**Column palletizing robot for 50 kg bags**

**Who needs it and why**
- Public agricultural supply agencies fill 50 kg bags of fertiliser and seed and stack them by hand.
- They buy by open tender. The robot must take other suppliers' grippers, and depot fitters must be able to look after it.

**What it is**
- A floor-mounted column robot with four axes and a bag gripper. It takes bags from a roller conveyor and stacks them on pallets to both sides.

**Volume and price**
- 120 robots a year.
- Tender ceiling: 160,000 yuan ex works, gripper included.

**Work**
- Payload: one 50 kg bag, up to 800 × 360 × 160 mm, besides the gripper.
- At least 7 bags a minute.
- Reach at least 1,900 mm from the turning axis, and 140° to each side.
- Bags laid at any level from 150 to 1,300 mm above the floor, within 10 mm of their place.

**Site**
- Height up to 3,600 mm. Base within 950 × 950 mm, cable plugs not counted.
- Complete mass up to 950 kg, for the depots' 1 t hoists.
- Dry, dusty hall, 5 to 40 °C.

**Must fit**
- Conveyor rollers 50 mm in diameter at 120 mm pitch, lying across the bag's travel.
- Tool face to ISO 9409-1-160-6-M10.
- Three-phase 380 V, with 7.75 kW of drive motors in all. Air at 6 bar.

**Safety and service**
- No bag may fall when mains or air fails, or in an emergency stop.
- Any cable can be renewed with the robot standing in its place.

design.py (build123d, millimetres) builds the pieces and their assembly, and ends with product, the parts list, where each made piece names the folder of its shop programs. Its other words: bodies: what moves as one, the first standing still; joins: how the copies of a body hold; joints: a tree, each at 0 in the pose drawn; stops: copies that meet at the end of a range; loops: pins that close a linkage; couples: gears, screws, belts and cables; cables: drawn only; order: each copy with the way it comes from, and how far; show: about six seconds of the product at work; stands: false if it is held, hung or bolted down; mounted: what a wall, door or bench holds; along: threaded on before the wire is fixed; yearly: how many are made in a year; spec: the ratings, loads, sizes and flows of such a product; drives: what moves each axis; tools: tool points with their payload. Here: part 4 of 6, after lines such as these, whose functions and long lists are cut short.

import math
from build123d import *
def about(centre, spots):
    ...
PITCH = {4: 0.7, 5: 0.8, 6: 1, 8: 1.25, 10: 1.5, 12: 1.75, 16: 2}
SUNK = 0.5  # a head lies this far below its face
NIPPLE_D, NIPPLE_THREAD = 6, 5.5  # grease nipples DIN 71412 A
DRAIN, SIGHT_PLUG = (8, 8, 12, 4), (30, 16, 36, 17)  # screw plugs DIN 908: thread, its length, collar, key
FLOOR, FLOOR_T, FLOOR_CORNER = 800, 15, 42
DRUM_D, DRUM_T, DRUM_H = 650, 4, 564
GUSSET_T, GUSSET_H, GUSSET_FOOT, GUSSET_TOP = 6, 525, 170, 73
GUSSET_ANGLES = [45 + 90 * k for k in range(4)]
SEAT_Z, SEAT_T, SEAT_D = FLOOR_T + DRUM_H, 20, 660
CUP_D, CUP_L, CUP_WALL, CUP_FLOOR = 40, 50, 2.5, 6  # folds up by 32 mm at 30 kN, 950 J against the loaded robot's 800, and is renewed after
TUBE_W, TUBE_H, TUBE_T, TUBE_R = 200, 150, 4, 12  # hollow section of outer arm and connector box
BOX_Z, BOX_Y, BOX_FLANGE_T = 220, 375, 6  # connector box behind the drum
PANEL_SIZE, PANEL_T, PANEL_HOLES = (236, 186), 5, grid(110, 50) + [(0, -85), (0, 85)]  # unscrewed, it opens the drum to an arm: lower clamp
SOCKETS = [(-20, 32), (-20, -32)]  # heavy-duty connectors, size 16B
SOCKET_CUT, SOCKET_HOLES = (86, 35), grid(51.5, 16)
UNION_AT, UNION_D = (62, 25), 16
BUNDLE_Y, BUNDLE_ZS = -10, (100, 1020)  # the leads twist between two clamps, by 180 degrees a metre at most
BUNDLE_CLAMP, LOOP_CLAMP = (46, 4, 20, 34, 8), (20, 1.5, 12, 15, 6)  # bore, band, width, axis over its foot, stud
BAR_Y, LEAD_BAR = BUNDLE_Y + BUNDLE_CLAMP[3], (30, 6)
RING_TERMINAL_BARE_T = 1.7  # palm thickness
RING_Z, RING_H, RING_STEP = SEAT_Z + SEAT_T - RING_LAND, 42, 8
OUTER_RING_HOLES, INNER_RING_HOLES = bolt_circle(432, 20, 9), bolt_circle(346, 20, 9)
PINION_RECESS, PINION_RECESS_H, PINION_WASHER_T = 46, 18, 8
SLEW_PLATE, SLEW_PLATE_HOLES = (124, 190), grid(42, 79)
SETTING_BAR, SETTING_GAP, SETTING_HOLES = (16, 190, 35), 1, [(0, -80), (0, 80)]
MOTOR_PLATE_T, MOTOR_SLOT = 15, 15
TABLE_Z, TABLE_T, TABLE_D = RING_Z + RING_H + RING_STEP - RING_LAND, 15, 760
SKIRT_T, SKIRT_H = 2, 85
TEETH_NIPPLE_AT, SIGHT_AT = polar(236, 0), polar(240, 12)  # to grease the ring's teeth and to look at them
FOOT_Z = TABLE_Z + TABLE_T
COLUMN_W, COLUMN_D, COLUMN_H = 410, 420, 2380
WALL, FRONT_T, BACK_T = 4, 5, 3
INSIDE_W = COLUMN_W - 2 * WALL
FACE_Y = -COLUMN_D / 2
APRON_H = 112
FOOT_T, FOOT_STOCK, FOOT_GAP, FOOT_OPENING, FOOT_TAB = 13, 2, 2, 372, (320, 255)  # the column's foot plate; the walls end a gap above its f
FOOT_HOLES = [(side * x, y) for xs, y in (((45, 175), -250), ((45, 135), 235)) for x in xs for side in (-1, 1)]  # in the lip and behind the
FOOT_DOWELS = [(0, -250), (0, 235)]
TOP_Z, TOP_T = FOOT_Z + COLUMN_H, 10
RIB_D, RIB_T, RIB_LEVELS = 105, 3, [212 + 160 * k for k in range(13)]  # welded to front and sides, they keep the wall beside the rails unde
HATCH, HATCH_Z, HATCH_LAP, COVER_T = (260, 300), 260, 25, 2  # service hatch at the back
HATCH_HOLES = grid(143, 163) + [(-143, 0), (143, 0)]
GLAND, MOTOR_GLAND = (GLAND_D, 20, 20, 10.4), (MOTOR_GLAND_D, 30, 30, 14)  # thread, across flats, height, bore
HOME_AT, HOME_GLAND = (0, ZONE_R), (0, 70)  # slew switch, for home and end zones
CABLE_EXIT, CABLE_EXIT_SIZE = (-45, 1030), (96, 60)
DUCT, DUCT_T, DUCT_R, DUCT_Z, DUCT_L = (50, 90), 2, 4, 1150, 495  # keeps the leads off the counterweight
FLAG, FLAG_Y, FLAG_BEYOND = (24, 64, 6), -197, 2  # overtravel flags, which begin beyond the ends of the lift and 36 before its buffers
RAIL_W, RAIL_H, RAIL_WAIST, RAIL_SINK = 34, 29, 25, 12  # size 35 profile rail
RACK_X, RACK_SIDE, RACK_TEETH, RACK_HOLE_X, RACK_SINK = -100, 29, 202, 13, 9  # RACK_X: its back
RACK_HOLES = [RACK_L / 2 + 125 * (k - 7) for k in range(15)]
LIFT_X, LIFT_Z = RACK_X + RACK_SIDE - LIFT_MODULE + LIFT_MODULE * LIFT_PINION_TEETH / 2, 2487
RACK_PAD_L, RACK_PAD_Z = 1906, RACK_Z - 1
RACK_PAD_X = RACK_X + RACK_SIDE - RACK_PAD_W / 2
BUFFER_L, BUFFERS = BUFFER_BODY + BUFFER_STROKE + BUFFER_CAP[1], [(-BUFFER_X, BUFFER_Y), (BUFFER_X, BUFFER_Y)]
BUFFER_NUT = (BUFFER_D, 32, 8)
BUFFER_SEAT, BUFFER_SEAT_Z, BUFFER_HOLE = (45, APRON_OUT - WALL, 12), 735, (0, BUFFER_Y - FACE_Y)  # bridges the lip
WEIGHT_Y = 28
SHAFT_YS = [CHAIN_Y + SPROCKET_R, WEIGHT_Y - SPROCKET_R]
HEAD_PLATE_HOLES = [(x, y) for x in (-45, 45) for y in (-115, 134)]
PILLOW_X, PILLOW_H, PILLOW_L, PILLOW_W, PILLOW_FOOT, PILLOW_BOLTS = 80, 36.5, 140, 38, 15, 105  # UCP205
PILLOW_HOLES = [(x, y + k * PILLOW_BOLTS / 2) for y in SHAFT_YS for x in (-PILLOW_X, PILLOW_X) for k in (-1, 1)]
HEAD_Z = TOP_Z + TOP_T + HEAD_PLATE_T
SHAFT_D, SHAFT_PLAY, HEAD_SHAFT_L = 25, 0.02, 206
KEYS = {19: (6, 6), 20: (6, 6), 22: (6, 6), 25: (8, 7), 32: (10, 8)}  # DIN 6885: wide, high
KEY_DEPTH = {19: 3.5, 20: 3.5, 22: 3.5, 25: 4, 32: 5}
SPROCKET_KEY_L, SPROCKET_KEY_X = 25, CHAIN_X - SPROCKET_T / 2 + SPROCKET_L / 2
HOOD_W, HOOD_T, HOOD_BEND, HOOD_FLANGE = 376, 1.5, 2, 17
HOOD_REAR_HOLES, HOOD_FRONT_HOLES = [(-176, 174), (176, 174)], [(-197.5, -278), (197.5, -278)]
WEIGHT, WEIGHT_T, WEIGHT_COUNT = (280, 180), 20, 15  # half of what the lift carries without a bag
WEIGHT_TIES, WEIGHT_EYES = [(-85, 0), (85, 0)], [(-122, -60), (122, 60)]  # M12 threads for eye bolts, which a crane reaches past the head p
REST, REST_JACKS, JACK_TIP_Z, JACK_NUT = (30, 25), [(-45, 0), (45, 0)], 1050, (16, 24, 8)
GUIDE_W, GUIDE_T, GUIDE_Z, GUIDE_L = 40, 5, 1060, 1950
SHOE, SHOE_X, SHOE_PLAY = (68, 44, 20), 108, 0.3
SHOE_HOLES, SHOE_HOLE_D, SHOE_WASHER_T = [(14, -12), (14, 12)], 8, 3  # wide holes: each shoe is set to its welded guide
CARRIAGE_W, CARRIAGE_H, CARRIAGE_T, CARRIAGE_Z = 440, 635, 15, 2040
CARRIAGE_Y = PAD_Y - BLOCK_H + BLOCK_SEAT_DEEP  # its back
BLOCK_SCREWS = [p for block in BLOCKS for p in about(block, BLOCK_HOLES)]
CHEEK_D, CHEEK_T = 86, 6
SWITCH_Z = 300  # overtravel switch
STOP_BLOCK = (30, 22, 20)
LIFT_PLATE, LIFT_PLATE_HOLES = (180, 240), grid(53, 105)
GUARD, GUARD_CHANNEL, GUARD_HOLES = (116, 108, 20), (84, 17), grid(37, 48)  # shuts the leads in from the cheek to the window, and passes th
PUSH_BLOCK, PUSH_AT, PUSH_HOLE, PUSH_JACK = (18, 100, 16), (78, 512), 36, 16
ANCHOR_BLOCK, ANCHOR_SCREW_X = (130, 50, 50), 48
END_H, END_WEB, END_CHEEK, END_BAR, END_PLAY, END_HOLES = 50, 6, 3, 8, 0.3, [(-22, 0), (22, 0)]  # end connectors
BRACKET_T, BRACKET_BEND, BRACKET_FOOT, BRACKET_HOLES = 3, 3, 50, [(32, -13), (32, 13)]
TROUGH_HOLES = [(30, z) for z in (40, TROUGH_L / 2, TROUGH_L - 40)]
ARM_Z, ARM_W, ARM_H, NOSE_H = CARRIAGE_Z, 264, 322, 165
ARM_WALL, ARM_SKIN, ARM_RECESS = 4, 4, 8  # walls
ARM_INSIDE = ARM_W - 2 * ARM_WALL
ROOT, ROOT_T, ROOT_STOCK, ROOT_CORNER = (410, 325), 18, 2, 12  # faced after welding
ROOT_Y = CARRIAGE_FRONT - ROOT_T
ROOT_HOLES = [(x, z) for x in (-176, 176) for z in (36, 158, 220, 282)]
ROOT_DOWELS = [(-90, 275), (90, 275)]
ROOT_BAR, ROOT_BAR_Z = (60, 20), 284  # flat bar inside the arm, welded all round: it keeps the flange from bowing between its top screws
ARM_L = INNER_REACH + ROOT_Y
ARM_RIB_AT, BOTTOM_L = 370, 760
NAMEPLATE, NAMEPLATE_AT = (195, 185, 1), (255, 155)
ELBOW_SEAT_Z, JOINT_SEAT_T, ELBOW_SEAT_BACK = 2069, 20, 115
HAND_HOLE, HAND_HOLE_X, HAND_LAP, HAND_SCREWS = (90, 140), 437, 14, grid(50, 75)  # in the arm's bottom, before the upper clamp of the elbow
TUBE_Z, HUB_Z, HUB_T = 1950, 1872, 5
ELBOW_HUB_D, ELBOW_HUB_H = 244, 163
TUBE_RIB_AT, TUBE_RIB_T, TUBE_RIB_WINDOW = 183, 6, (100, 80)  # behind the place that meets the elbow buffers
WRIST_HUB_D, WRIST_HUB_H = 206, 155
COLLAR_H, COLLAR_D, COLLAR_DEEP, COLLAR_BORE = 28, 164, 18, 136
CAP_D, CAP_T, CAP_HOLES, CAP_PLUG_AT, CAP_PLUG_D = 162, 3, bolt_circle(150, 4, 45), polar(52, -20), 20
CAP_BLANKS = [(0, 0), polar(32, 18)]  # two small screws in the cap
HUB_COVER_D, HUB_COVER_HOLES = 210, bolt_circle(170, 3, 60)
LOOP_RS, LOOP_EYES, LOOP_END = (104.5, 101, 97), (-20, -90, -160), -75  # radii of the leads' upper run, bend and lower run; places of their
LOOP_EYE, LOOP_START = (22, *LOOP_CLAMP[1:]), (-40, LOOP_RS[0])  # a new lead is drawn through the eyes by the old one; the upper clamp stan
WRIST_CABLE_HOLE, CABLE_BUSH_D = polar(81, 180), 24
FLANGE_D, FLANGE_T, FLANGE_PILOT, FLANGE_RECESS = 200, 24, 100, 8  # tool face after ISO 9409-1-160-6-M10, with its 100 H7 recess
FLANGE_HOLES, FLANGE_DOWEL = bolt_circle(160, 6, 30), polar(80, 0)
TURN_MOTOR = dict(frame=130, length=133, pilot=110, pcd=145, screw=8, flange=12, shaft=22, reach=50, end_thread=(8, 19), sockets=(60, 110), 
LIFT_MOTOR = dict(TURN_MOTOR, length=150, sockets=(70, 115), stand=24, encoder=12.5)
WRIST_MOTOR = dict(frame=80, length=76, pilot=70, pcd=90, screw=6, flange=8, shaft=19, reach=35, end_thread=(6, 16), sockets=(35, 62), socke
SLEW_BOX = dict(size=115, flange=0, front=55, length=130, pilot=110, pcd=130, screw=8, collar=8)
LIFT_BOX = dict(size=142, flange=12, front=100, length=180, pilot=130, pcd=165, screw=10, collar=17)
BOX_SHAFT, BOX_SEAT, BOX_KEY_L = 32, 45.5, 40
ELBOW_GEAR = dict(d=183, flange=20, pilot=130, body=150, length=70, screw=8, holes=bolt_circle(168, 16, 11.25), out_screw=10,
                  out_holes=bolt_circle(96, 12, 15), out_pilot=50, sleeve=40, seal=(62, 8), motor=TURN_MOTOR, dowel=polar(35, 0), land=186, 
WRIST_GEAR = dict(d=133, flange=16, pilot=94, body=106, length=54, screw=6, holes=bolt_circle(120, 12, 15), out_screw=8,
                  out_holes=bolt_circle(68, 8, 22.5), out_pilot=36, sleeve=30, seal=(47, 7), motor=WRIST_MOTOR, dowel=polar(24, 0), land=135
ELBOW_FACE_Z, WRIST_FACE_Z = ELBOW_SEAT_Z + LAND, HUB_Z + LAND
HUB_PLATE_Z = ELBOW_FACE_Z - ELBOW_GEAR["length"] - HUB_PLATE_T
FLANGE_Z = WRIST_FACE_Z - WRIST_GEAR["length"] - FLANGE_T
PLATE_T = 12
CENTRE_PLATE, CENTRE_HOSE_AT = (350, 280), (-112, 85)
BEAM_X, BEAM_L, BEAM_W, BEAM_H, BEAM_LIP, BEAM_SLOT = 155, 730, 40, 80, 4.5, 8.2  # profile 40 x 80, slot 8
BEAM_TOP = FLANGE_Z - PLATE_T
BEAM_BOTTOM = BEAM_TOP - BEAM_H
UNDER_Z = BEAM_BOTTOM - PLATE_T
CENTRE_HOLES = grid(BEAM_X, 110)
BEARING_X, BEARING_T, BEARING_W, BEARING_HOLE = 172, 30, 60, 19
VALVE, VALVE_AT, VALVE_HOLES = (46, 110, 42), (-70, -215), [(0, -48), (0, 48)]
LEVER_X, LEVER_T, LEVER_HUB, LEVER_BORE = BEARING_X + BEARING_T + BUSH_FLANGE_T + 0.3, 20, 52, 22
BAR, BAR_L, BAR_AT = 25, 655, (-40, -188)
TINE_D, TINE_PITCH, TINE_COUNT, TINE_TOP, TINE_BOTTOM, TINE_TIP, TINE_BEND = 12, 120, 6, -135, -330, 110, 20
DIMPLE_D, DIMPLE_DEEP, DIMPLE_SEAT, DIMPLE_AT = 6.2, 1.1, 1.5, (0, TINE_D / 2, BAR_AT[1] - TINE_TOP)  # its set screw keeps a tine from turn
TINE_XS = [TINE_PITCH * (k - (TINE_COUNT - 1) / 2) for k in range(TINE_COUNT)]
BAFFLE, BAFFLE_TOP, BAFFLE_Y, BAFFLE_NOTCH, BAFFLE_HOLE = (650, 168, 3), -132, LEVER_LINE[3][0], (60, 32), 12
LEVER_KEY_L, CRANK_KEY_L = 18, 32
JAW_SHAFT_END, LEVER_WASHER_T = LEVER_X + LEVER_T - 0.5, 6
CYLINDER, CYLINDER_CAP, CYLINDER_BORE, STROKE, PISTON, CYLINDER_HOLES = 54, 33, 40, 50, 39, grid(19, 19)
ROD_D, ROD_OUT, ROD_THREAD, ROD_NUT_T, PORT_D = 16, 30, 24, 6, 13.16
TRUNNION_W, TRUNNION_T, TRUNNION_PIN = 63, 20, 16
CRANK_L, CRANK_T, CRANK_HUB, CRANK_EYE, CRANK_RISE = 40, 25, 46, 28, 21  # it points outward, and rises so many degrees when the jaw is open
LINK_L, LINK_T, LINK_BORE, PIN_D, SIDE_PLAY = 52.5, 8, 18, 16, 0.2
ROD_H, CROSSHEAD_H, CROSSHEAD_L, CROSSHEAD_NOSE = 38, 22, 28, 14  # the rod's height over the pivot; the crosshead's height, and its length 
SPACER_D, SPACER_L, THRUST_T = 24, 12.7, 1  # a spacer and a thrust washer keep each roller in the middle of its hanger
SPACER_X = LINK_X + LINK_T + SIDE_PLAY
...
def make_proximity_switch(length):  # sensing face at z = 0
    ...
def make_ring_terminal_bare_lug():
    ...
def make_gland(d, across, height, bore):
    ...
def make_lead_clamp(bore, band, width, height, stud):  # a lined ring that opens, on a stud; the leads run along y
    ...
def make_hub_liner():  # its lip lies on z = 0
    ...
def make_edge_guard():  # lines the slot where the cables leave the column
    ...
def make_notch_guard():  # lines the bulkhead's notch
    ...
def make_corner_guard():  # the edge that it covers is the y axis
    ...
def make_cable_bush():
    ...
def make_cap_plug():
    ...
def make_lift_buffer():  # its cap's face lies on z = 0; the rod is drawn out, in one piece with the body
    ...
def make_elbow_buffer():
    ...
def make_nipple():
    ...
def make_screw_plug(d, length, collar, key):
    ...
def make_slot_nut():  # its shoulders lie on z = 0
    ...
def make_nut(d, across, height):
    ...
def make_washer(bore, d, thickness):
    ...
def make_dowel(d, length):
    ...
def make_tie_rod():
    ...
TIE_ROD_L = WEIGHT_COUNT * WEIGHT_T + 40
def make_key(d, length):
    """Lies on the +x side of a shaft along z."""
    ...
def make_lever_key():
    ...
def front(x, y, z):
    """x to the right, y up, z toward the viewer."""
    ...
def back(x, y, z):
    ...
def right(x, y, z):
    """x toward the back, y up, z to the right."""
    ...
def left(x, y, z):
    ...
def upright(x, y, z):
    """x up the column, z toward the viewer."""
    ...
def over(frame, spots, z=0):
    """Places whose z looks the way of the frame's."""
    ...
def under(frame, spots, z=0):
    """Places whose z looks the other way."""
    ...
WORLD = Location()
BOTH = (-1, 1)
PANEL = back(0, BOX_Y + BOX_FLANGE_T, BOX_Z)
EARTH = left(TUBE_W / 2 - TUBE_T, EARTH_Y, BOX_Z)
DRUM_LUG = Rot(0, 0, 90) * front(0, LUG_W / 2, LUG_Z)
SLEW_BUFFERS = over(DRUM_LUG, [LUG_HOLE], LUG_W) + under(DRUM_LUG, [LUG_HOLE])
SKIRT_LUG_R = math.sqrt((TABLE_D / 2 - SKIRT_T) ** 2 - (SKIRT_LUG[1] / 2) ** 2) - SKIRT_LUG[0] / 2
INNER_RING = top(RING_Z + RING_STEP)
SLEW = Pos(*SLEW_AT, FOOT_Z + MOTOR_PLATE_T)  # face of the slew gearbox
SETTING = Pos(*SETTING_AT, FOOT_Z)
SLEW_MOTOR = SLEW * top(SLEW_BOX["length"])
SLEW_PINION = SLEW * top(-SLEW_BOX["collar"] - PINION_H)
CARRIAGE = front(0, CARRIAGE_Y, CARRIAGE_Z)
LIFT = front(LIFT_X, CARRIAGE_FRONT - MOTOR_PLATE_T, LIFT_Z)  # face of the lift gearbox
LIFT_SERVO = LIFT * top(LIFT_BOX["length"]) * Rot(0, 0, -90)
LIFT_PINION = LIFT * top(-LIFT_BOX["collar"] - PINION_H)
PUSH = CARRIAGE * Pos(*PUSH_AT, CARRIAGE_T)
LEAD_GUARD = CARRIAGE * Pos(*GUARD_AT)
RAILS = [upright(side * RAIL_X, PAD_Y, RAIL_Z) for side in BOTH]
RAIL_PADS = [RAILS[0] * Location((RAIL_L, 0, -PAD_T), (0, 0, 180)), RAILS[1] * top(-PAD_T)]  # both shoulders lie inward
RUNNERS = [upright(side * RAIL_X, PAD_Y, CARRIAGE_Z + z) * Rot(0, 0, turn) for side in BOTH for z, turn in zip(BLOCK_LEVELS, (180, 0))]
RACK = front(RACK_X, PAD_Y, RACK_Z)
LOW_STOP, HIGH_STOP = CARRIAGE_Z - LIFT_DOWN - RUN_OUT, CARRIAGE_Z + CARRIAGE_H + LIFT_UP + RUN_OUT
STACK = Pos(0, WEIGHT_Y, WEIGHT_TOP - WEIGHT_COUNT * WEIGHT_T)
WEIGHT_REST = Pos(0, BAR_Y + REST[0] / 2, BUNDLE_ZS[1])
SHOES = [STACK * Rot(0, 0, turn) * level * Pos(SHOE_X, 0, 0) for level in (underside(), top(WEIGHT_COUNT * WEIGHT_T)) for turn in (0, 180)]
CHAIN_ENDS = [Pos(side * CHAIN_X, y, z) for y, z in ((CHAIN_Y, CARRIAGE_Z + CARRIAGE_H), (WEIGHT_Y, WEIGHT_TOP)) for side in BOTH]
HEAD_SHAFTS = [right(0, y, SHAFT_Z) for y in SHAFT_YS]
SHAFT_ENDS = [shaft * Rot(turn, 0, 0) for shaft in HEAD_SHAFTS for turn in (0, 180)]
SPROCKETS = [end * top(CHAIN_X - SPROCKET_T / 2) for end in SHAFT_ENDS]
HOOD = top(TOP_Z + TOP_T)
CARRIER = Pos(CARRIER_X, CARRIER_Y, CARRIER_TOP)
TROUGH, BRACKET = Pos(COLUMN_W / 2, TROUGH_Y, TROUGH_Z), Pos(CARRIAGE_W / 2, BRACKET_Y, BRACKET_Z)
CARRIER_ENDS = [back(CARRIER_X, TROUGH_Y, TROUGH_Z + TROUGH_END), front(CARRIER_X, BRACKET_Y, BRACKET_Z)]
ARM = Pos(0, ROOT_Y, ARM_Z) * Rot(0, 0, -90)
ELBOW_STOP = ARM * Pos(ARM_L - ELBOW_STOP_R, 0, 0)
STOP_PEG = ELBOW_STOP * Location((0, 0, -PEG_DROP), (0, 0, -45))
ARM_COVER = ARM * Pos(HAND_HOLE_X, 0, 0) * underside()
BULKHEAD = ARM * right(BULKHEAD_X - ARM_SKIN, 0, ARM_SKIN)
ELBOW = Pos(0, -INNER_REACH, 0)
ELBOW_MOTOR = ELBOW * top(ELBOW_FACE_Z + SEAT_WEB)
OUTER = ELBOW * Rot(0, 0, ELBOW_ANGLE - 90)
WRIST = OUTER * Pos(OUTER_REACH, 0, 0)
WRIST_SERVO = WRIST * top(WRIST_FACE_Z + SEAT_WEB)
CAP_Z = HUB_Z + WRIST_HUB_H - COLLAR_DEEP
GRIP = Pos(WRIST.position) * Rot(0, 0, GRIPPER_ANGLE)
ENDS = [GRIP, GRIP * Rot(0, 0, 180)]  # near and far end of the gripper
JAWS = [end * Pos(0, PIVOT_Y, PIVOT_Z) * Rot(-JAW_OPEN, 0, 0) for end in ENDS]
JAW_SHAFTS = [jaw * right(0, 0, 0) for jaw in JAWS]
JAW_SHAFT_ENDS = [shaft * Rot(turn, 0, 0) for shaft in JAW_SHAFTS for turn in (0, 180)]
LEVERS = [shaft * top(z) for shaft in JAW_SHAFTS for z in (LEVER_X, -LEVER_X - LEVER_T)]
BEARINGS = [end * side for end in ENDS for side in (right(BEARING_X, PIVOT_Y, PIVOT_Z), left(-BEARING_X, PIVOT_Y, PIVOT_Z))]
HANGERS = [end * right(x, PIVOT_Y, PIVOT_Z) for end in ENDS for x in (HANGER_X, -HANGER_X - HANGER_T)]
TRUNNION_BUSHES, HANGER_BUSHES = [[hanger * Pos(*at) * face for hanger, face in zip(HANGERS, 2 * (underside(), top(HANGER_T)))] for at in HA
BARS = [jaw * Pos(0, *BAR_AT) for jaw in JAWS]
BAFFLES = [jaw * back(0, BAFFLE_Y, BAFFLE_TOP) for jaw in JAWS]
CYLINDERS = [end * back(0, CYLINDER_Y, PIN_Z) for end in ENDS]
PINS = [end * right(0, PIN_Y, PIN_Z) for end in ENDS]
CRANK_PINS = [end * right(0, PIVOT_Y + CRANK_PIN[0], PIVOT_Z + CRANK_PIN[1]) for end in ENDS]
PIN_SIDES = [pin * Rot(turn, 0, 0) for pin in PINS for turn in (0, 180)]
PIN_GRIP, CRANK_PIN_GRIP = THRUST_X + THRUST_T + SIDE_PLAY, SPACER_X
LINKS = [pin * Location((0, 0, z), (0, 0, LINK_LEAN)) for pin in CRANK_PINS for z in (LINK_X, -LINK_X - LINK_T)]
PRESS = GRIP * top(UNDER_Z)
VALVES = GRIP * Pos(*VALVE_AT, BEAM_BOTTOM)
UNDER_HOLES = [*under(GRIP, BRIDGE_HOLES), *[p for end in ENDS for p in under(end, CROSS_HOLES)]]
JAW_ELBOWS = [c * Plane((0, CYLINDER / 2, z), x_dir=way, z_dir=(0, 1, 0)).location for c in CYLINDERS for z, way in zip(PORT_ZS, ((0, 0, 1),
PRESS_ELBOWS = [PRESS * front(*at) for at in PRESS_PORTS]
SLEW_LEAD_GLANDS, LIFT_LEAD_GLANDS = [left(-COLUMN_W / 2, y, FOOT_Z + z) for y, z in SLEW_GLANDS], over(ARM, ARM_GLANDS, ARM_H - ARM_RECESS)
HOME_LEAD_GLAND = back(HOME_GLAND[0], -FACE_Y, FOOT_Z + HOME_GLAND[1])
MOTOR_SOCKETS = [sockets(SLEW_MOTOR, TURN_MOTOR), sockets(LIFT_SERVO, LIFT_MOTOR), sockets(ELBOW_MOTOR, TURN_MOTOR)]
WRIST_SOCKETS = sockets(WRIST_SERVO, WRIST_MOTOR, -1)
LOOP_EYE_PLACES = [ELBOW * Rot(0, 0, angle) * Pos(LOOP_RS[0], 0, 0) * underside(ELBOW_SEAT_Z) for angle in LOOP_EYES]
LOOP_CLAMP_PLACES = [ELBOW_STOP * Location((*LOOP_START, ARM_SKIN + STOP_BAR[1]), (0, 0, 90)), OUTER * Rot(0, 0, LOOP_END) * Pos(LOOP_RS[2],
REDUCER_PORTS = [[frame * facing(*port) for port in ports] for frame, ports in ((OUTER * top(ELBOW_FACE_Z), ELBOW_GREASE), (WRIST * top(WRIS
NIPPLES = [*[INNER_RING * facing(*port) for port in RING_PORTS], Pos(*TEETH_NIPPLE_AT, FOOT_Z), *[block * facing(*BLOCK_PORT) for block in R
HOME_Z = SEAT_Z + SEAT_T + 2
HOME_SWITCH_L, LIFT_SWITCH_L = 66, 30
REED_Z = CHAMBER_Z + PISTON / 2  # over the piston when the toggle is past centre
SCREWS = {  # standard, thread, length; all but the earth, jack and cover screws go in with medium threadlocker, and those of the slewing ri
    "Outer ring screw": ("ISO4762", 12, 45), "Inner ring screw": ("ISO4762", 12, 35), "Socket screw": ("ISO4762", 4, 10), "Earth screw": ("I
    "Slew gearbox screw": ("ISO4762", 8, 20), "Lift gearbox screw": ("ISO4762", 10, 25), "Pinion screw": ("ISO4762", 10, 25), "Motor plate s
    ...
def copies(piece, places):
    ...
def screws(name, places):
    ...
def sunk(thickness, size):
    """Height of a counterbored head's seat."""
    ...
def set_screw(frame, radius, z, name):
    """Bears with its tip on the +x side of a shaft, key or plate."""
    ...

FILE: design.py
KEY_TOP = SHAFT_D / 2 - KEY_DEPTH[SHAFT_D] + KEYS[SHAFT_D][1]

if __name__ == "__main__":
    assembly = Compound(children=[
        WORLD * make_floor_plate(),  # Floor plate-1
        Location((0, 0, FLOOR_T), (0, 0, 90)) * make_drum(),  # Drum-1
        *copies(make_gusset(), [Rot(0, 0, angle) * front(DRUM_D / 2, GUSSET_T / 2, FLOOR_T) for angle in GUSSET_ANGLES]),  # Gusset
        *copies(make_drum_rib(), [Rot(0, 0, angle) * front(DRUM_RIB_R, GUSSET_T / 2, SEAT_Z) for angle in GUSSET_ANGLES]),  # Drum rib
        top(SEAT_Z) * make_ring_seat(),  # Ring seat-1
        DRUM_LUG * make_drum_lug(),  # Drum lug-1
        *copies(make_slew_buffer(), SLEW_BUFFERS),  # Slew buffer
        *screws("Slew buffer screw", [cup * top(CUP_FLOOR) for cup in SLEW_BUFFERS]),  # Slew buffer screw
        front(0, BAR_Y + LEAD_BAR[1], BUNDLE_ZS[0]) * make_lead_bar(),  # Lead bar-1
        *copies(make_lead_clamp(*BUNDLE_CLAMP), [front(0, BAR_Y, z) for z in BUNDLE_ZS]),  # Bundle clamp
        Location((0, tube_meets(DRUM_D), BOX_Z), (0, 0, 90)) * make_connector_box(),  # Connector box-1
        PANEL * top(-BOX_FLANGE_T) * make_connector_flange(),  # Connector flange-1
        PANEL * make_connector_panel(),  # Connector panel-1
        *screws("Panel screw", over(PANEL, PANEL_HOLES, PANEL_T)),  # Panel screw
        PANEL * Pos(*SOCKETS[0], PANEL_T) * make_socket(power=False),  # Signal socket-1
        PANEL * Pos(*SOCKETS[1], PANEL_T) * make_socket(power=True),  # Base socket-1
        *screws("Socket screw", over(PANEL, [p for at in SOCKETS for p in about(at, SOCKET_HOLES)], PANEL_T + 4)),  # Socket screw
        PANEL * Pos(*UNION_AT, PANEL_T) * make_air_union(),  # Air union-1
        *screws("Earth screw", [EARTH * underside(-TUBE_T)]),  # Earth screw
        EARTH * make_ring_terminal_bare_lug(),  # Earth lug-1
        EARTH * top(RING_TERMINAL_BARE_T) * make_washer(6.1, 9.9, 1.6),  # Earth lock washer-1
        EARTH * top(RING_TERMINAL_BARE_T + 1.6) * make_nut(6, 10, 5.2),  # Earth nut-1
        top(RING_Z) * make_outer_ring(),  # Slewing ring gear-1
        INNER_RING * make_inner_ring(),  # Slewing inner ring-1
        *screws("Outer ring screw", over(WORLD, OUTER_RING_HOLES, RING_Z + sunk(RING_H, 12))),  # Outer ring screw
        *screws("Inner ring screw", over(WORLD, INNER_RING_HOLES, FOOT_Z)),  # Inner ring screw
        *copies(make_nipple(), NIPPLES),  # Grease nipple

        top(TABLE_Z) * make_turntable(),  # Turntable-1
        top(TABLE_Z - SKIRT_H) * make_skirt(),  # Skirt-1
        Location((0, -SKIRT_LUG_R, TABLE_Z - SKIRT_H), (0, 0, 90)) * make_skirt_lug(),  # Skirt lug-1
        Pos(*SIGHT_AT, FOOT_Z) * make_screw_plug(*SIGHT_PLUG),  # Sight plug-1
        top(FOOT_Z) * make_foot_plate(),  # Foot plate-1
        *copies(make_dowel(10, 24), over(WORLD, FOOT_DOWELS, FOOT_Z - 12)),  # Foot dowel
        *screws("Foot screw", over(WORLD, FOOT_HOLES, FOOT_Z + FOOT_T)),  # Foot screw
        right(-COLUMN_W / 2, 0, FOOT_Z) * make_left_side(),  # Column left side-1
        right(INSIDE_W / 2, 0, FOOT_Z) * make_right_side(),  # Column right side-1
        front(0, FACE_Y + FRONT_T, FOOT_Z) * make_front_wall(),  # Column front-1
        front(0, -FACE_Y, FOOT_Z) * make_back_wall(),  # Column back-1
        *copies(make_column_rib(), [Pos(0, FACE_Y + FRONT_T, FOOT_Z + z) for z in RIB_LEVELS]),  # Column rib
        *copies(make_apron(), [Pos(0, FACE_Y, z) for z in (FOOT_Z + FOOT_GAP, TOP_Z - APRON_H)]),  # Apron
        top(TOP_Z) * make_top_plate(),  # Top plate-1
        *copies(make_rail_pad(), RAIL_PADS),  # Rail pad
        upright(RACK_PAD_X, FACE_Y, RACK_PAD_Z) * make_rack_pad(),  # Rack pad-1
        *copies(make_buffer_seat(), [Pos(x, FACE_Y, BUFFER_SEAT_Z) for x, _ in BUFFERS]),  # Buffer seat
        *copies(make_lift_buffer(), over(WORLD, BUFFERS, LOW_STOP) + under(WORLD, BUFFERS, HIGH_STOP)),  # Lift buffer
        *copies(make_nut(*BUFFER_NUT), [p * Rot(0, 0, 90) for z in (BUFFER_SEAT_Z + BUFFER_SEAT[2], TOP_Z + TOP_T) for p in over(WORLD, BUFFERS, z)]),  # Buffer lock nut
        *copies(make_flag(), [right(COLUMN_W / 2, FLAG_Y, z) for z in FLAG_LEVELS]),  # Overtravel flag
        *copies(make_weight_guide(), [upright(side * (INSIDE_W - GUIDE_W) / 2, WEIGHT_Y, GUIDE_Z) for side in BOTH]),  # Weight guide
        WEIGHT_REST * make_weight_rest(),  # Weight rest-1
        *screws("Rest jack", under(WEIGHT_REST, REST_JACKS, JACK_TIP_Z - BUNDLE_ZS[1] - SCREWS["Rest jack"][2])),  # Rest jack
        *copies(make_nut(*JACK_NUT), under(WEIGHT_REST, REST_JACKS, -REST[1] / 2)),  # Rest lock nut
        Pos((INSIDE_W - DUCT[0]) / 2, CABLE_EXIT[0], DUCT_Z) * make_cable_duct(),  # Cable duct-1
        back(0, -FACE_Y, FOOT_Z + HATCH_Z) * make_hatch_cover(),  # Hatch cover-1
        *screws("Hatch screw", over(back(0, -FACE_Y, FOOT_Z + HATCH_Z), HATCH_HOLES, COVER_T)),  # Hatch screw
        *copies(make_gland(*MOTOR_GLAND), [SLEW_LEAD_GLANDS[0], LIFT_LEAD_GLANDS[0]]),  # Motor gland
        *copies(make_gland(*GLAND), [SLEW_LEAD_GLANDS[1], HOME_LEAD_GLAND, LIFT_LEAD_GLANDS[1]]),  # Cable gland
        Pos(*HOME_AT, HOME_Z) * make_proximity_switch(HOME_SWITCH_L),  # Home switch-1

        SETTING * make_setting_bar(),  # Setting bar-1
        *screws("Setting bar screw", over(SETTING, SETTING_HOLES, sunk(SETTING_BAR[2], 6))),  # Setting bar screw
        SLEW * top(-MOTOR_PLATE_T) * make_slew_plate(),  # Slew motor plate-1
        SLEW * make_slew_gearbox(),  # Slew gearbox-1
        SLEW * make_slew_output(),  # Slew gearbox output-1
        SLEW_MOTOR * make_gearbox_input(),  # Slew gearbox input-1
        *screws("Slew gearbox screw", under(SLEW, motor_holes(SLEW_BOX), -sunk(MOTOR_PLATE_T, 8))),  # Slew gearbox screw
        SLEW_PINION * make_slew_pinion(),  # Slew pinion-1
        *copies(make_pinion_washer(), [p * underside(PINION_RECESS_H) for p in (SLEW_PINION, LIFT_PINION)]),  # Pinion washer
        *screws("Pinion screw", [p * underside(PINION_RECESS_H - PINION_WASHER_T) for p in (SLEW_PINION, LIFT_PINION)]),  # Pinion screw
        *copies(make_washer(10.5, 20, 2), over(SLEW, SLEW_PLATE_HOLES) + over(LIFT, LIFT_PLATE_HOLES)),  # Motor plate washer
        *screws("Motor plate screw", over(SLEW, SLEW_PLATE_HOLES, 2) + over(LIFT, LIFT_PLATE_HOLES, 2)),  # Motor plate screw
        *copies(make_turn_motor(), [SLEW_MOTOR, ELBOW_MOTOR]),  # Servo stator
        *copies(make_turn_rotor(), [SLEW_MOTOR, ELBOW_MOTOR]),  # Servo rotor
        *copies(make_brake(TURN_MOTOR), [m * top(TURN_MOTOR["length"]) for m in (SLEW_MOTOR, ELBOW_MOTOR)]),  # Servo brake
        *copies(make_encoder(), [m * top(TURN_MOTOR["length"] + TURN_MOTOR["brake"]) for m in (SLEW_MOTOR, ELBOW_MOTOR)]),  # Servo encoder
        *screws("Motor screw", [p for m in (SLEW_MOTOR, LIFT_SERVO, ELBOW_MOTOR) for p in over(m, motor_holes(TURN_MOTOR), TURN_MOTOR["flange"])]),  # Motor screw
        *copies(make_plug(TURN_MOTOR["socket"][0]), [pair[0] for pair in MOTOR_SOCKETS]),  # Motor plug
        *copies(make_plug(TURN_MOTOR["socket"][1]), [pair[1] for pair in MOTOR_SOCKETS]),  # Encoder plug

        *copies(make_rail(), RAILS),  # Rail
        *screws("Rail screw", [p for rail in RAILS for p in over(rail, RAIL_TAPS, RAIL_H - RAIL_SINK)]),  # Rail screw
        *copies(make_rail_cap(), [p for rail in RAILS for p in over(rail, RAIL_TAPS, RAIL_H)]),  # Rail cap
        *copies(make_runner_block(), RUNNERS),  # Runner block
        RACK * make_rack(),  # Rack-1
        *screws("Rack screw", over(RACK, [(RACK_HOLE_X, y) for y in RACK_HOLES], RACK_SIDE - RACK_SINK)),  # Rack screw

        top(TOP_Z + TOP_T) * make_head_plate(),  # Head plate-1
        *screws("Head plate screw", over(WORLD, HEAD_PLATE_HOLES, HEAD_Z)),  # Head plate screw
        *copies(make_head_shaft(), HEAD_SHAFTS),  # Head shaft
        *copies(make_key(SHAFT_D, SPROCKET_KEY_L), [end * top(SPROCKET_KEY_X) for end in SHAFT_ENDS]),  # Sprocket key
        *copies(make_sprocket(), SPROCKETS),  # Sprocket
        *screws("Sprocket set screw", [set_screw(s, KEY_TOP, 19, "Sprocket set screw") for s in SPROCKETS]),  # Sprocket set screw
        *copies(make_pillow_housing(), [Location((side * PILLOW_X, y, HEAD_Z), (0, 0, 90)) for y in SHAFT_YS for side in (1, -1)]),  # Pillow block
        *copies(make_pillow_insert(), [end * top(PILLOW_X) for end in SHAFT_ENDS]),  # Pillow block ring
        *screws("Pillow set screw", [set_screw(end * top(PILLOW_X), (SHAFT_D - SHAFT_PLAY) / 2, PILLOW_SCREW_Z, "Pillow set screw") for end in SHAFT_ENDS]),  # Pillow set screw
        *copies(make_washer(10.5, 20, 2), over(WORLD, PILLOW_HOLES, HEAD_Z + PILLOW_FOOT)),  # Pillow washer
        *screws("Pillow screw", over(WORLD, PILLOW_HOLES, HEAD_Z + PILLOW_FOOT + 2)),  # Pillow screw
        HOOD * make_hood_wrap(),  # Hood wrap-1
        HOOD * Pos(-HOOD_W / 2, 0, 0) * make_hood_left(),  # Hood left side-1
        HOOD * Pos(HOOD_W / 2, 0, 0) * make_hood_right(),  # Hood right side-1
        *screws("Hood screw", over(HOOD, HOOD_REAR_HOLES + HOOD_FRONT_HOLES, HOOD_T)),  # Hood screw

        *copies(make_weight_end(), [STACK * top(k * WEIGHT_T) for k in (0, WEIGHT_COUNT - 1)]),  # Weight end plate
        *copies(make_weight_plate(), [STACK * top(k * WEIGHT_T) for k in range(1, WEIGHT_COUNT - 1)]),  # Weight plate
        *copies(make_tie_rod(), over(STACK, WEIGHT_TIES, TIE_ROD_L - 20)),  # Tie rod
        *copies(make_nut(16, 24, 14.8), under(STACK, WEIGHT_TIES) + over(STACK, WEIGHT_TIES, WEIGHT_COUNT * WEIGHT_T)),  # Tie rod nut
        *copies(make_weight_shoe(), SHOES),  # Weight shoe
        *copies(make_washer(6.4, 17, SHOE_WASHER_T), [p for shoe in SHOES for p in over(shoe, SHOE_HOLES, SHOE[2])]),  # Shoe washer
        *screws("Shoe screw", [p for shoe in SHOES for p in over(shoe, SHOE_HOLES, SHOE[2] + SHOE_WASHER_T)]),  # Shoe screw
        *copies(make_chain_end(), CHAIN_ENDS),  # Chain end
        *copies(make_nut(12, 18, 6), CHAIN_ENDS),  # Chain lock nut

        CARRIAGE * make_carriage_plate(),  # Carriage plate-1
        right(-CARRIAGE_W / 2, CARRIAGE_Y, CARRIAGE_Z) * make_left_cheek(),  # Left cheek-1
        right(CARRIAGE_W / 2 - CHEEK_T, CARRIAGE_Y, CARRIAGE_Z) * make_right_cheek(),  # Right cheek-1
        *copies(make_stop_block(), [Pos(x, CARRIAGE_Y, CARRIAGE_Z + z) for z in (0, CARRIAGE_H - STOP_BLOCK[2]) for x, _ in BUFFERS]),  # Stop block
        LEAD_GUARD * make_lead_guard(),  # Lead guard-1
        *screws("Guard screw", under(LEAD_GUARD, GUARD_HOLES, -GUARD[2])),  # Guard screw
        LEAD_GUARD * Pos(-GUARD[0] / 2, 0, 0) * make_corner_guard(),  # Corner guard-1
        *screws("Block screw", over(CARRIAGE, BLOCK_SCREWS, sunk(CARRIAGE_T, 8))),  # Block screw
        Pos(0, CARRIAGE_Y, CARRIAGE_Z + CARRIAGE_H - ANCHOR_BLOCK[2]) * make_chain_anchor(),  # Chain anchor-1
        *screws("Anchor screw", over(CARRIAGE, ANCHOR_HOLES, sunk(CARRIAGE_T, 8))),  # Anchor screw
        right(COLUMN_W / 2 + FLAG[2] + 2, FLAG_Y, CARRIAGE_Z + SWITCH_Z) * make_proximity_switch(LIFT_SWITCH_L),  # Overtravel switch-1
        *copies(make_nut(12, 17, 4), [Pos(*HOME_AT, FOOT_Z), right(CARRIAGE_W / 2, FLAG_Y, CARRIAGE_Z + SWITCH_Z)]),  # Switch lock nut
        LIFT * top(-MOTOR_PLATE_T) * make_lift_plate(),  # Lift motor plate-1
        LIFT * make_lift_gearbox_flange(),  # Lift gearbox flange-1
        LIFT * make_lift_gearbox(),  # Lift gearbox-1
        LIFT * make_lift_output(),  # Lift gearbox output-1
        LIFT_SERVO * make_gearbox_input(),  # Lift gearbox input-1
        *screws("Lift gearbox screw", under(LIFT, motor_holes(LIFT_BOX), -MOTOR_PLATE_T)),  # Lift gearbox screw
        LIFT_PINION * make_lift_pinion(),  # Lift pinion-1
        LIFT_SERVO * make_lift_motor(),  # Lift servo stator-1
        LIFT_SERVO * make_lift_rotor(),  # Lift servo rotor-1
        LIFT_SERVO * top(LIFT_MOTOR["length"]) * make_brake(LIFT_MOTOR),  # Lift servo brake-1
        LIFT_SERVO * top(LIFT_MOTOR["length"] + LIFT_MOTOR["brake"]) * make_lift_encoder(),  # Lift servo encoder-1
        PUSH * make_push_block(),  # Push block-1
        *screws("Push block screw", over(PUSH, PUSH_HOLES, sunk(PUSH_BLOCK[2], 6))),  # Push block screw
        *screws("Jack screw", [set_screw(PUSH * Pos(0, side * PUSH_JACK, 0), LIFT_X + LIFT_PLATE[0] / 2 - PUSH_AT[0], PUSH_BLOCK[2] / 2, "Jack screw") for side in BOTH]),  # Jack screw
        *copies(make_nut(6, 10, 5.2), [PUSH * facing((PUSH_BLOCK[0] / 2, side * PUSH_JACK, PUSH_BLOCK[2] / 2), (1, 0, 0)) for side in BOTH]),  # Jack lock nut
        CARRIER * make_carrier(),  # Cable carrier-1
        *copies(make_carrier_end(), CARRIER_ENDS),  # Carrier end
        TROUGH * make_carrier_trough(),  # Carrier trough-1
        BRACKET * make_carrier_bracket(),  # Carrier bracket-1
        *screws("Bracket screw", over(TROUGH * right(BRACKET_T, 0, 0), TROUGH_HOLES) + over(BRACKET * right(BRACKET_T, 0, 0), BRACKET_HOLES)),  # Bracket screw
        *screws("Carrier screw", [p for end in CARRIER_ENDS for p in over(end, END_HOLES, BRACKET_T)]),  # Carrier screw
        right(INSIDE_W / 2, CABLE_EXIT[0], FOOT_Z + CABLE_EXIT[1]) * make_edge_guard(),  # Edge guard-1

        CARRIAGE * top(CARRIAGE_T) * make_root_flange(),  # Root flange-1
        *copies(make_dowel(10, 24), over(CARRIAGE, ROOT_DOWELS, CARRIAGE_T - 12)),  # Root dowel
        *screws("Root screw", over(CARRIAGE, ROOT_HOLES, CARRIAGE_T + sunk(ROOT_T, 12))),  # Root screw

        *copies(make_arm_side(), [left(x, ROOT_Y, ARM_Z) for x in (-ARM_INSIDE / 2, ARM_W / 2)]),  # Arm side
        Pos(0, ROOT_Y, ARM_Z + ROOT_BAR_Z) * make_root_bar(),  # Root bar-1
        ARM * Pos(ARM_L, 0, 0) * make_arm_nose(),  # Arm nose-1
        ARM * make_arm_top(),  # Arm top-1
        ARM * make_arm_bottom(),  # Arm bottom-1
        ARM_COVER * make_arm_cover(),  # Arm cover-1
        *screws("Arm cover screw", over(ARM_COVER, HAND_SCREWS, COVER_T)),  # Arm cover screw
        front(0, ROOT_Y - ARM_RIB_AT, ARM_Z + ARM_SKIN) * make_arm_rib(),  # Arm rib-1
        BULKHEAD * make_arm_bulkhead(),  # Arm bulkhead-1
        BULKHEAD * Pos(LOOP_RS[0], 0, 0) * make_notch_guard(),  # Notch guard-1
        ARM * Pos(ARM_L, 0, ELBOW_SEAT_Z - ARM_Z) * make_elbow_seat(),  # Elbow seat-1
        left(-ARM_W / 2, ROOT_Y - NAMEPLATE_AT[0], ARM_Z + NAMEPLATE_AT[1]) * make_nameplate(),  # Nameplate-1
        ELBOW_STOP * top(ARM_SKIN) * make_stop_bar(),  # Stop bar-1
        STOP_PEG * make_stop_peg(),  # Stop peg-1
        *copies(make_elbow_buffer(), [STOP_PEG * facing(*face) for face in PEG_FACES]),  # Elbow buffer
        *copies(make_lead_clamp(*LOOP_CLAMP), LOOP_CLAMP_PLACES),  # Loop clamp
        *copies(make_lead_clamp(*LOOP_EYE), LOOP_EYE_PLACES),  # Loop eye
        ELBOW * top(ELBOW_FACE_Z) * make_elbow_reducer(),  # Elbow reducer case-1
        OUTER * top(ELBOW_FACE_Z) * make_elbow_output(),  # Elbow reducer output-1
        ELBOW * top(ELBOW_FACE_Z) * make_elbow_input(),  # Elbow reducer input-1
        *screws("Elbow draw bolt", [ELBOW * top(ELBOW_FACE_Z) * draw_seat(ELBOW_GEAR)]),  # Elbow draw bolt
        ELBOW * top(ELBOW_FACE_Z + 5.5) * make_elbow_seal(),  # Elbow shaft seal-1
        ELBOW * top(ELBOW_FACE_Z - 0.75) * make_o_ring(ELBOW_GEAR["pilot"] + 2),  # Elbow O-ring-1
        *screws("Elbow case screw", under(ELBOW, ELBOW_GEAR["holes"], ELBOW_FACE_Z - ELBOW_GEAR["flange"])),  # Elbow case screw

        OUTER * Pos(TUBE_START, 0, TUBE_Z) * make_arm_tube(),  # Arm tube-1
        OUTER * right(TUBE_RIB_AT - TUBE_RIB_T / 2, 0, TUBE_Z) * make_tube_rib(),  # Tube rib-1
        OUTER * top(HUB_Z) * make_elbow_hub(),  # Elbow hub-1
        OUTER * top(HUB_Z) * make_hub_floor(),  # Hub floor-1
        OUTER * Location((0, 0, HUB_Z), (0, 0, LOOP_END)) * make_hub_core(),  # Hub core-1
        OUTER * top(HUB_Z + ELBOW_HUB_H) * make_hub_liner(),  # Hub liner-1
        OUTER * top(HUB_PLATE_Z) * make_hub_plate(),  # Hub plate-1
        *copies(make_dowel(6, 16), [OUTER * Pos(*ELBOW_GEAR["dowel"], ELBOW_FACE_Z - ELBOW_GEAR["length"] - 8), GRIP * Pos(*WRIST_GEAR["dowel"], FLANGE_Z + FLANGE_T - 8)]),  # Output dowel
        *screws("Elbow output screw", under(OUTER, ELBOW_GEAR["out_holes"], HUB_PLATE_Z)),  # Elbow output screw
        *copies(make_screw_plug(*DRAIN), [ports[1] for ports in REDUCER_PORTS]),  # Drain plug
        OUTER * top(HUB_Z - COVER_T) * make_hub_cover(),  # Hub cover-1
        *screws("Hub cover screw", under(OUTER, HUB_COVER_HOLES, HUB_Z - COVER_T)),  # Hub cover screw
        WRIST * Location((0, 0, HUB_Z), (0, 0, 180)) * make_wrist_hub(),  # Wrist hub-1
        WRIST * top(HUB_Z) * make_wrist_seat(),  # Wrist seat-1
        WRIST * top(HUB_Z + WRIST_HUB_H - COLLAR_H) * make_wrist_collar(),  # Wrist collar-1
        WRIST * top(CAP_Z) * make_wrist_cap(),  # Wrist cap-1
        *screws("Cap screw", over(WRIST, CAP_HOLES, CAP_Z + CAP_T)),  # Cap screw
        WRIST * Pos(*CAP_PLUG_AT, CAP_Z + CAP_T) * make_cap_plug(),  # Cap plug-1
        *screws("Blanking screw", over(WRIST, CAP_BLANKS, CAP_Z + CAP_T)),  # Blanking screw
        WRIST * top(WRIST_FACE_Z) * make_wrist_reducer(),  # Wrist reducer case-1
        GRIP * top(WRIST_FACE_Z) * make_wrist_output(),  # Wrist reducer output-1
        WRIST * top(WRIST_FACE_Z) * make_wrist_input(),  # Wrist reducer input-1
        *screws("Wrist draw bolt", [WRIST * top(WRIST_FACE_Z) * draw_seat(WRIST_GEAR)]),  # Wrist draw bolt
        WRIST * top(WRIST_FACE_Z + 6) * make_wrist_seal(),  # Wrist shaft seal-1
        WRIST * top(WRIST_FACE_Z - 0.75) * make_o_ring(WRIST_GEAR["pilot"] + 2),  # Wrist O-ring-1
        *screws("Wrist case screw", under(WRIST, WRIST_GEAR["holes"], WRIST_FACE_Z - WRIST_GEAR["flange"])),  # Wrist case screw
        WRIST_SERVO * make_wrist_motor(),  # Wrist servo stator-1
        WRIST_SERVO * make_wrist_rotor(),  # Wrist servo rotor-1
        WRIST_SERVO * top(WRIST_MOTOR["length"]) * make_brake(WRIST_MOTOR),  # Wrist servo brake-1
        WRIST_SERVO * top(WRIST_MOTOR["length"] + WRIST_MOTOR["brake"]) * make_wrist_encoder(),  # Wrist servo encoder-1
        *screws("Wrist motor screw", over(WRIST_SERVO, motor_holes(WRIST_MOTOR), WRIST_MOTOR["flange"])),  # Wrist motor screw
        WRIST_SOCKETS[0] * make_plug(WRIST_MOTOR["socket"][0]),  # Wrist motor plug-1
        WRIST_SOCKETS[1] * make_plug(WRIST_MOTOR["socket"][1]),  # Wrist encoder plug-1

        GRIP * top(FLANGE_Z) * make_tool_flange(),  # Tool flange-1
        *screws("Wrist output screw", under(GRIP, WRIST_GEAR["out_holes"], FLANGE_Z + FLANGE_RECESS + 8 + SUNK)),  # Wrist output screw
        GRIP * Pos(*FLANGE_DOWEL, FLANGE_Z - 10) * make_dowel(10, 24),  # Tool dowel-1
        GRIP * top(BEAM_TOP) * make_centre_plate(),  # Centre plate-1
        GRIP * top(FLANGE_Z) * make_centring_ring(),  # Centring ring-1
        *copies(make_cable_bush(), over(WRIST, [WRIST_CABLE_HOLE], HUB_Z + JOINT_SEAT_T) + under(WRIST, [WRIST_CABLE_HOLE], HUB_Z) + over(GRIP, [CENTRE_HOSE_AT], FLANGE_Z)),  # Cable bush
        *screws("Tool screw", under(GRIP, FLANGE_HOLES, BEAM_TOP)),  # Tool screw
        *copies(make_beam(), [GRIP * front(side * BEAM_X, 0, BEAM_TOP - BEAM_H / 2) for side in BOTH]),  # Beam
        *copies(make_slot_nut(), over(GRIP, CENTRE_HOLES, BEAM_TOP - BEAM_LIP) + [top(BEAM_BOTTOM + BEAM_LIP) * p for p in UNDER_HOLES]),  # Slot nut
        *copies(make_washer(8.4, 16, 1.6), over(GRIP, CENTRE_HOLES, FLANGE_Z) + [top(UNDER_Z) * p for p in UNDER_HOLES]),  # Beam washer
        *screws("Beam screw", over(GRIP, CENTRE_HOLES, FLANGE_Z + 1.6) + [top(UNDER_Z - 1.6) * p for p in UNDER_HOLES]),  # Beam screw
        PRESS * make_bridge_plate(),  # Bridge plate-1
        PRESS * make_press_cylinder(),  # Press cylinder-1
        PRESS * make_press_slide(),  # Press cylinder slide-1
        *screws("Press cylinder screw", over(PRESS, PRESS_HOLES, PLATE_T)),  # Press cylinder screw
        GRIP * top(PRESS_Z) * make_press_plate(),  # Press plate-1
        *copies(make_press_strip(), [GRIP * front(x, 0, PRESS_Z) for x in STRIP_XS]),  # Press strip
        *screws("Press plate screw", under(GRIP, PRESS_FOOT_HOLES, PRESS_Z)),  # Press plate screw
        *copies(make_cross_plate(), [end * top(UNDER_Z) for end in ENDS]),  # Cross plate
        VALVES * make_valve_island(),  # Valve island-1
        *screws("Valve screw", over(VALVES, VALVE_HOLES, 10)),  # Valve screw
        *copies(make_bearing_block(), BEARINGS),  # Bearing block
        *copies(make_jaw_bush(), [b * top(BEARING_T) for b in BEARINGS]),  # Jaw bush
        *screws("Bearing block screw", [p for end in ENDS for p in over(end, BEARING_HOLES, BEAM_BOTTOM)]),  # Bearing block screw
        *copies(make_jaw_shaft(), JAW_SHAFTS),  # Jaw shaft
        *copies(make_key(SHAFT_D, CRANK_KEY_L), JAW_SHAFTS),  # Crank key
        *copies(make_crank(), [s * top(-CRANK_T / 2) for s in JAW_SHAFTS]),  # Crank
        *screws("Crank set screw", [set_screw(s, KEY_TOP, 0, "Crank set screw") for s in JAW_SHAFTS]),  # Crank set screw
        *copies(make_lever_key(), JAW_SHAFT_ENDS),  # Lever key
        *copies(make_lever(), LEVERS),  # Lever
        *copies(make_washer(10.5, 20, 2), [lever * facing(*PINCH) for lever in LEVERS]),  # Pinch washer
        *screws("Pinch screw", [lever * facing(*PINCH) * top(2) for lever in LEVERS]),  # Pinch screw
        *copies(make_lever_washer(), [end * top(LEVER_X + LEVER_T) for end in JAW_SHAFT_ENDS]),  # Lever washer
        *screws("Lever screw", [end * top(LEVER_X + LEVER_T + LEVER_WASHER_T) for end in JAW_SHAFT_ENDS]),  # Lever screw
        *copies(make_tine_bar(), BARS),  # Tine bar
        *screws("Bar set screw", [p for bar in BARS for p in under(bar, [(side * (LEVER_X + LEVER_T / 2), 0) for side in (1, -1)], -BAR / 2 - 10)]),  # Bar set screw
        *copies(make_tine(), [jaw * Pos(x, BAR_AT[0], TINE_TOP) for jaw in JAWS for x in TINE_XS]),  # Tine
        *screws("Tine set screw", [bar * back(x, TINE_D / 2 - DIMPLE_SEAT + SCREWS["Tine set screw"][2], 0) for bar in BARS for x in TINE_XS]),  # Tine set screw
        *copies(make_baffle(), BAFFLES),  # Baffle
        *screws("Baffle screw", [p for b in BAFFLES for p in over(b, BAFFLE_HOLES, BAFFLE[2])]),  # Baffle screw
        *copies(make_cylinder_barrel(), CYLINDERS),  # Jaw cylinder
        *copies(make_cylinder_rod(), [c * top(STROKE) for c in CYLINDERS]),  # Jaw cylinder rod
        *copies(make_trunnion(), CYLINDERS),  # Trunnion flange
        *screws("Trunnion screw", [p for c in CYLINDERS for p in over(c, CYLINDER_HOLES, sunk(TRUNNION_T, 6))]),  # Trunnion screw
        *copies(make_nut(12, 18, ROD_NUT_T), [c * top(STROKE + ROD_OUT) for c in CYLINDERS]),  # Rod nut
        *copies(make_crosshead(), [p * Pos(-CROSSHEAD_L, 0, 0) for p in PINS]),  # Crosshead
        *copies(make_link(), LINKS),  # Toggle link
        *copies(make_washer(PIN_D, LINK_BORE, LINK_T), [p for link in LINKS for p in over(link, LINK_EYES)]),  # Link bush
        *copies(make_washer(PIN_D + 0.2, SPACER_D, SPACER_L), [side * top(SPACER_X) for side in PIN_SIDES]),  # Roller spacer
        *copies(make_track_roller(), [side * top(ROLLER_X) for side in PIN_SIDES]),  # Toggle roller
        *copies(make_washer(PIN_D + 0.2, SPACER_D, THRUST_T), [side * top(THRUST_X) for side in PIN_SIDES]),  # Thrust washer
        *copies(make_clevis_pin(PIN_GRIP, SHAFT_PLAY), PINS),  # Clevis pin
        *copies(make_clevis_pin(CRANK_PIN_GRIP, 0.05), CRANK_PINS),  # Crank pin
        *copies(make_e_clip(), [p * top(-grip - 1.32) for pins, grip in ((PINS, PIN_GRIP), (CRANK_PINS, CRANK_PIN_GRIP)) for p in pins]),  # Pin clip
        *copies(make_reed_switch(), [c * Location((CYLINDER / 2 - 4.5, 0, REED_Z), (0, 0, -90)) for c in CYLINDERS]),  # Reed switch
        *copies(make_hanger(), HANGERS),  # Cylinder hanger
        *copies(make_trunnion_bush(), TRUNNION_BUSHES),  # Trunnion bush
        *copies(make_hanger_bush(), HANGER_BUSHES),  # Hanger bush
        *screws("Hanger screw", [p for end in ENDS for p in over(end, HANGER_HOLES, BEAM_BOTTOM)]),  # Hanger screw
        *copies(make_air_elbow(), JAW_ELBOWS + PRESS_ELBOWS),  # Air elbow
    ])


# ---------------------------------------------------------------- product
def one(*names):
    return [f"{name}-1" for name in names]


def nos(name, first, last=None):
    """Copies 1 to first, or first to last."""
    return [f"{name}-{k}" for k in (range(1, first + 1) if last is None else range(first, last + 1))]


def part(name, count, k):
    """The k-th set of count copies."""
    return nos(name, k * count + 1, (k + 1) * count)


def point(frame, *at):
    return [round(v, 3) for v in (frame * Pos(*at)).position]


def way(frame, *along):
    return [round(v, 6) for v in (frame * Pos(*along)).position - frame.position]


def made(material, finish):
    return {"material": material, "finish": finish}


def bought(name, material, finish, grams, threads=()):
    return {"bought": name, "material": material, "finish": finish, "grams": grams, **({"threads": list(threads)} if threads else {})}


def thread(d, start, end, male=False, pitch=None):
    return {"male": male, "d": d, "pitch": pitch or PITCH[d], "from": list(start), "to": list(end)}


def taps(d, spots, start, end):
    return [thread(d, (*p, start), (*p, end)) for p in spots]


def socket_threads(motor):
    seat = motor["frame"] / 2 + motor["stand"]
    return [thread(d, (0, seat, z), (0, seat + d / 2, z), True, 1) for z, d in zip(motor["sockets"], motor["socket"])]


def plug_thread(d):
    return [thread(d, (0, 0, 0), (0, 0, d / 2), pitch=1)]


def stud(d, length, pitch=None):
    return [thread(d, (0, 0, 0), (0, 0, -length), True, pitch)]


def port_thread(port, d=NIPPLE_D, length=NIPPLE_THREAD):
    return thread(d, port[0], point(facing(*port), 0, 0, -length - 1), pitch=1)


def reducer_port_threads(ports):
    return [port_thread(ports[0]), port_thread(ports[1], *DRAIN[:2])]


def rotor_thread(motor):
    size, depth = motor["end_thread"]
    return taps(size, [(0, 0)], -motor["reach"], depth - motor["reach"])


def adapter_threads(box):
    return taps(TURN_MOTOR["screw"], motor_holes(TURN_MOTOR), box["length"], box["length"] - 20)


def shaft_thread(box):
    return taps(10, [(0, 0)], -box["collar"] - BOX_SEAT, 22 - box["collar"] - BOX_SEAT)


def output_threads(gear):
    return taps(gear["out_screw"], gear["out_holes"], -gear["length"], 18 - gear["length"])


S235, S355, DC01, C45, AL6061 = "mild steel S235", "structural steel S355", "steel DC01", "steel C45", "aluminium 6061-T6"
YELLOW, BLACK, BRIGHT, MOTOR_BLACK, RED = "#fbcf1e paint", "#1b1b1b paint", "#e9e8e6 paint", "#2e2e30 paint", "#d90d0d paint"
ANODISED = "anodised aluminium"
PEDESTAL = ["Floor plate", "Drum", "Gusset", "Ring seat", "Drum lug", "Lead bar", "Connector box", "Connector flange"]
TABLE_PARTS = ["Turntable", "Skirt", "Skirt lug"]
COLUMN = ["Foot plate", "Column left side", "Column right side", "Column front", "Column back", "Column rib", "Apron", "Top plate",
          "Rail pad", "Rack pad", "Buffer seat", "Overtravel flag", "Weight guide", "Weight rest", "Cable duct"]
CARRIAGE_PARTS = ["Carriage plate", "Left cheek", "Right cheek", "Stop block"]
INNER_ARM = ["Root flange", "Arm side", "Arm nose", "Arm top", "Arm bottom", "Arm rib", "Arm bulkhead", "Elbow seat", "Stop bar", "Stop peg"]
OUTER_ARM = ["Arm tube", "Tube rib", "Elbow hub", "Hub floor", "Hub core", "Hub plate", "Wrist hub", "Wrist seat", "Wrist collar"]

MADE = {
    **{name: made(S235, BLACK) for name in PEDESTAL + ["Connector panel", "Weight plate", "Weight end plate"]},
    **{name: made(S235, YELLOW) for name in TABLE_PARTS + COLUMN + INNER_ARM + OUTER_ARM + ["Head plate"]},
    "Drum lug": made(S355, BLACK), "Skirt lug": made(S355, YELLOW), "Slew buffer": made("aluminium 6063-T6", "aluminium"),
    **{name: made(DC01, YELLOW) for name in ("Hatch cover", "Hood wrap", "Hood left side", "Hood right side", "Arm cover", "Hub cover")},
    **{name: made(S235, BRIGHT) for name in CARRIAGE_PARTS},
    **{name: made(S235, "zinc steel") for name in ("Slew motor plate", "Setting bar", "Lift motor plate", "Chain anchor", "Pinion washer", "Lever washer")}, "Crank": made(C45, "zinc steel"),
    **{name: made(C45, "blackened steel") for name in ("Head shaft", "Cylinder hanger", "Crosshead", "Toggle link")},
    **{name: made(AL6061, BLACK) for name in ("Tool flange", "Centre plate", "Cross plate", "Bridge plate", "Press plate", "Baffle")},
    **{name: made(AL6061, ANODISED) for name in ("Bearing block", "Tine bar")}, "Centring ring": made(AL6061, "aluminium"), "Press strip": made("rubber NBR", "black rubber"),
    "Slew pinion": made("case-hardening steel 16MnCr5", "blackened steel"), "Jaw shaft": made(C45, "bright steel"),
    "Push block": made(S235, "blackened steel"), "Carrier bracket": made(DC01, BLACK), "Carrier trough": made(DC01, YELLOW),
    **{name: made("acetal (POM)", "white plastic") for name in ("Weight shoe", "Lead guard")},
    "Nameplate": made("aluminium 5052-H32", "#77747c paint"), "Wrist cap": made(DC01, "#5c5a5a paint"), "Beam": made("aluminium 6063-T6", ANODISED),
    "Lever": made(AL6061, RED), "Tine": made("stainless steel 304", "stainless steel"), "Drum rib": made(S235, BLACK), "Root bar": made(S235, YELLOW)}

RING = "slewing ring, four-point ball bearing 385 mm with lip seals, outside gear module 5, 95 teeth"
GUIDE = "profile rail and carriage 35, standard, 2140 long, two carriages, 49.5 kN"
SERVO = "AC servo motor 380 V 2 kW, 6.4 N m, 3000 rpm, frame 130, spring brake 24 V 8 N m, thermal protector, multi-turn absolute encoder"
LIFT_UNIT = "AC servo motor 380 V 3 kW, 9.6 N m, 3000 rpm, frame 130, spring brake 24 V 16 N m, thermal protector, multi-turn absolute encoder"
WRIST_UNIT = "AC servo motor 380 V 750 W, 2.4 N m, 3000 rpm, frame 80, spring brake 24 V 3 N m, thermal protector, multi-turn absolute encoder"
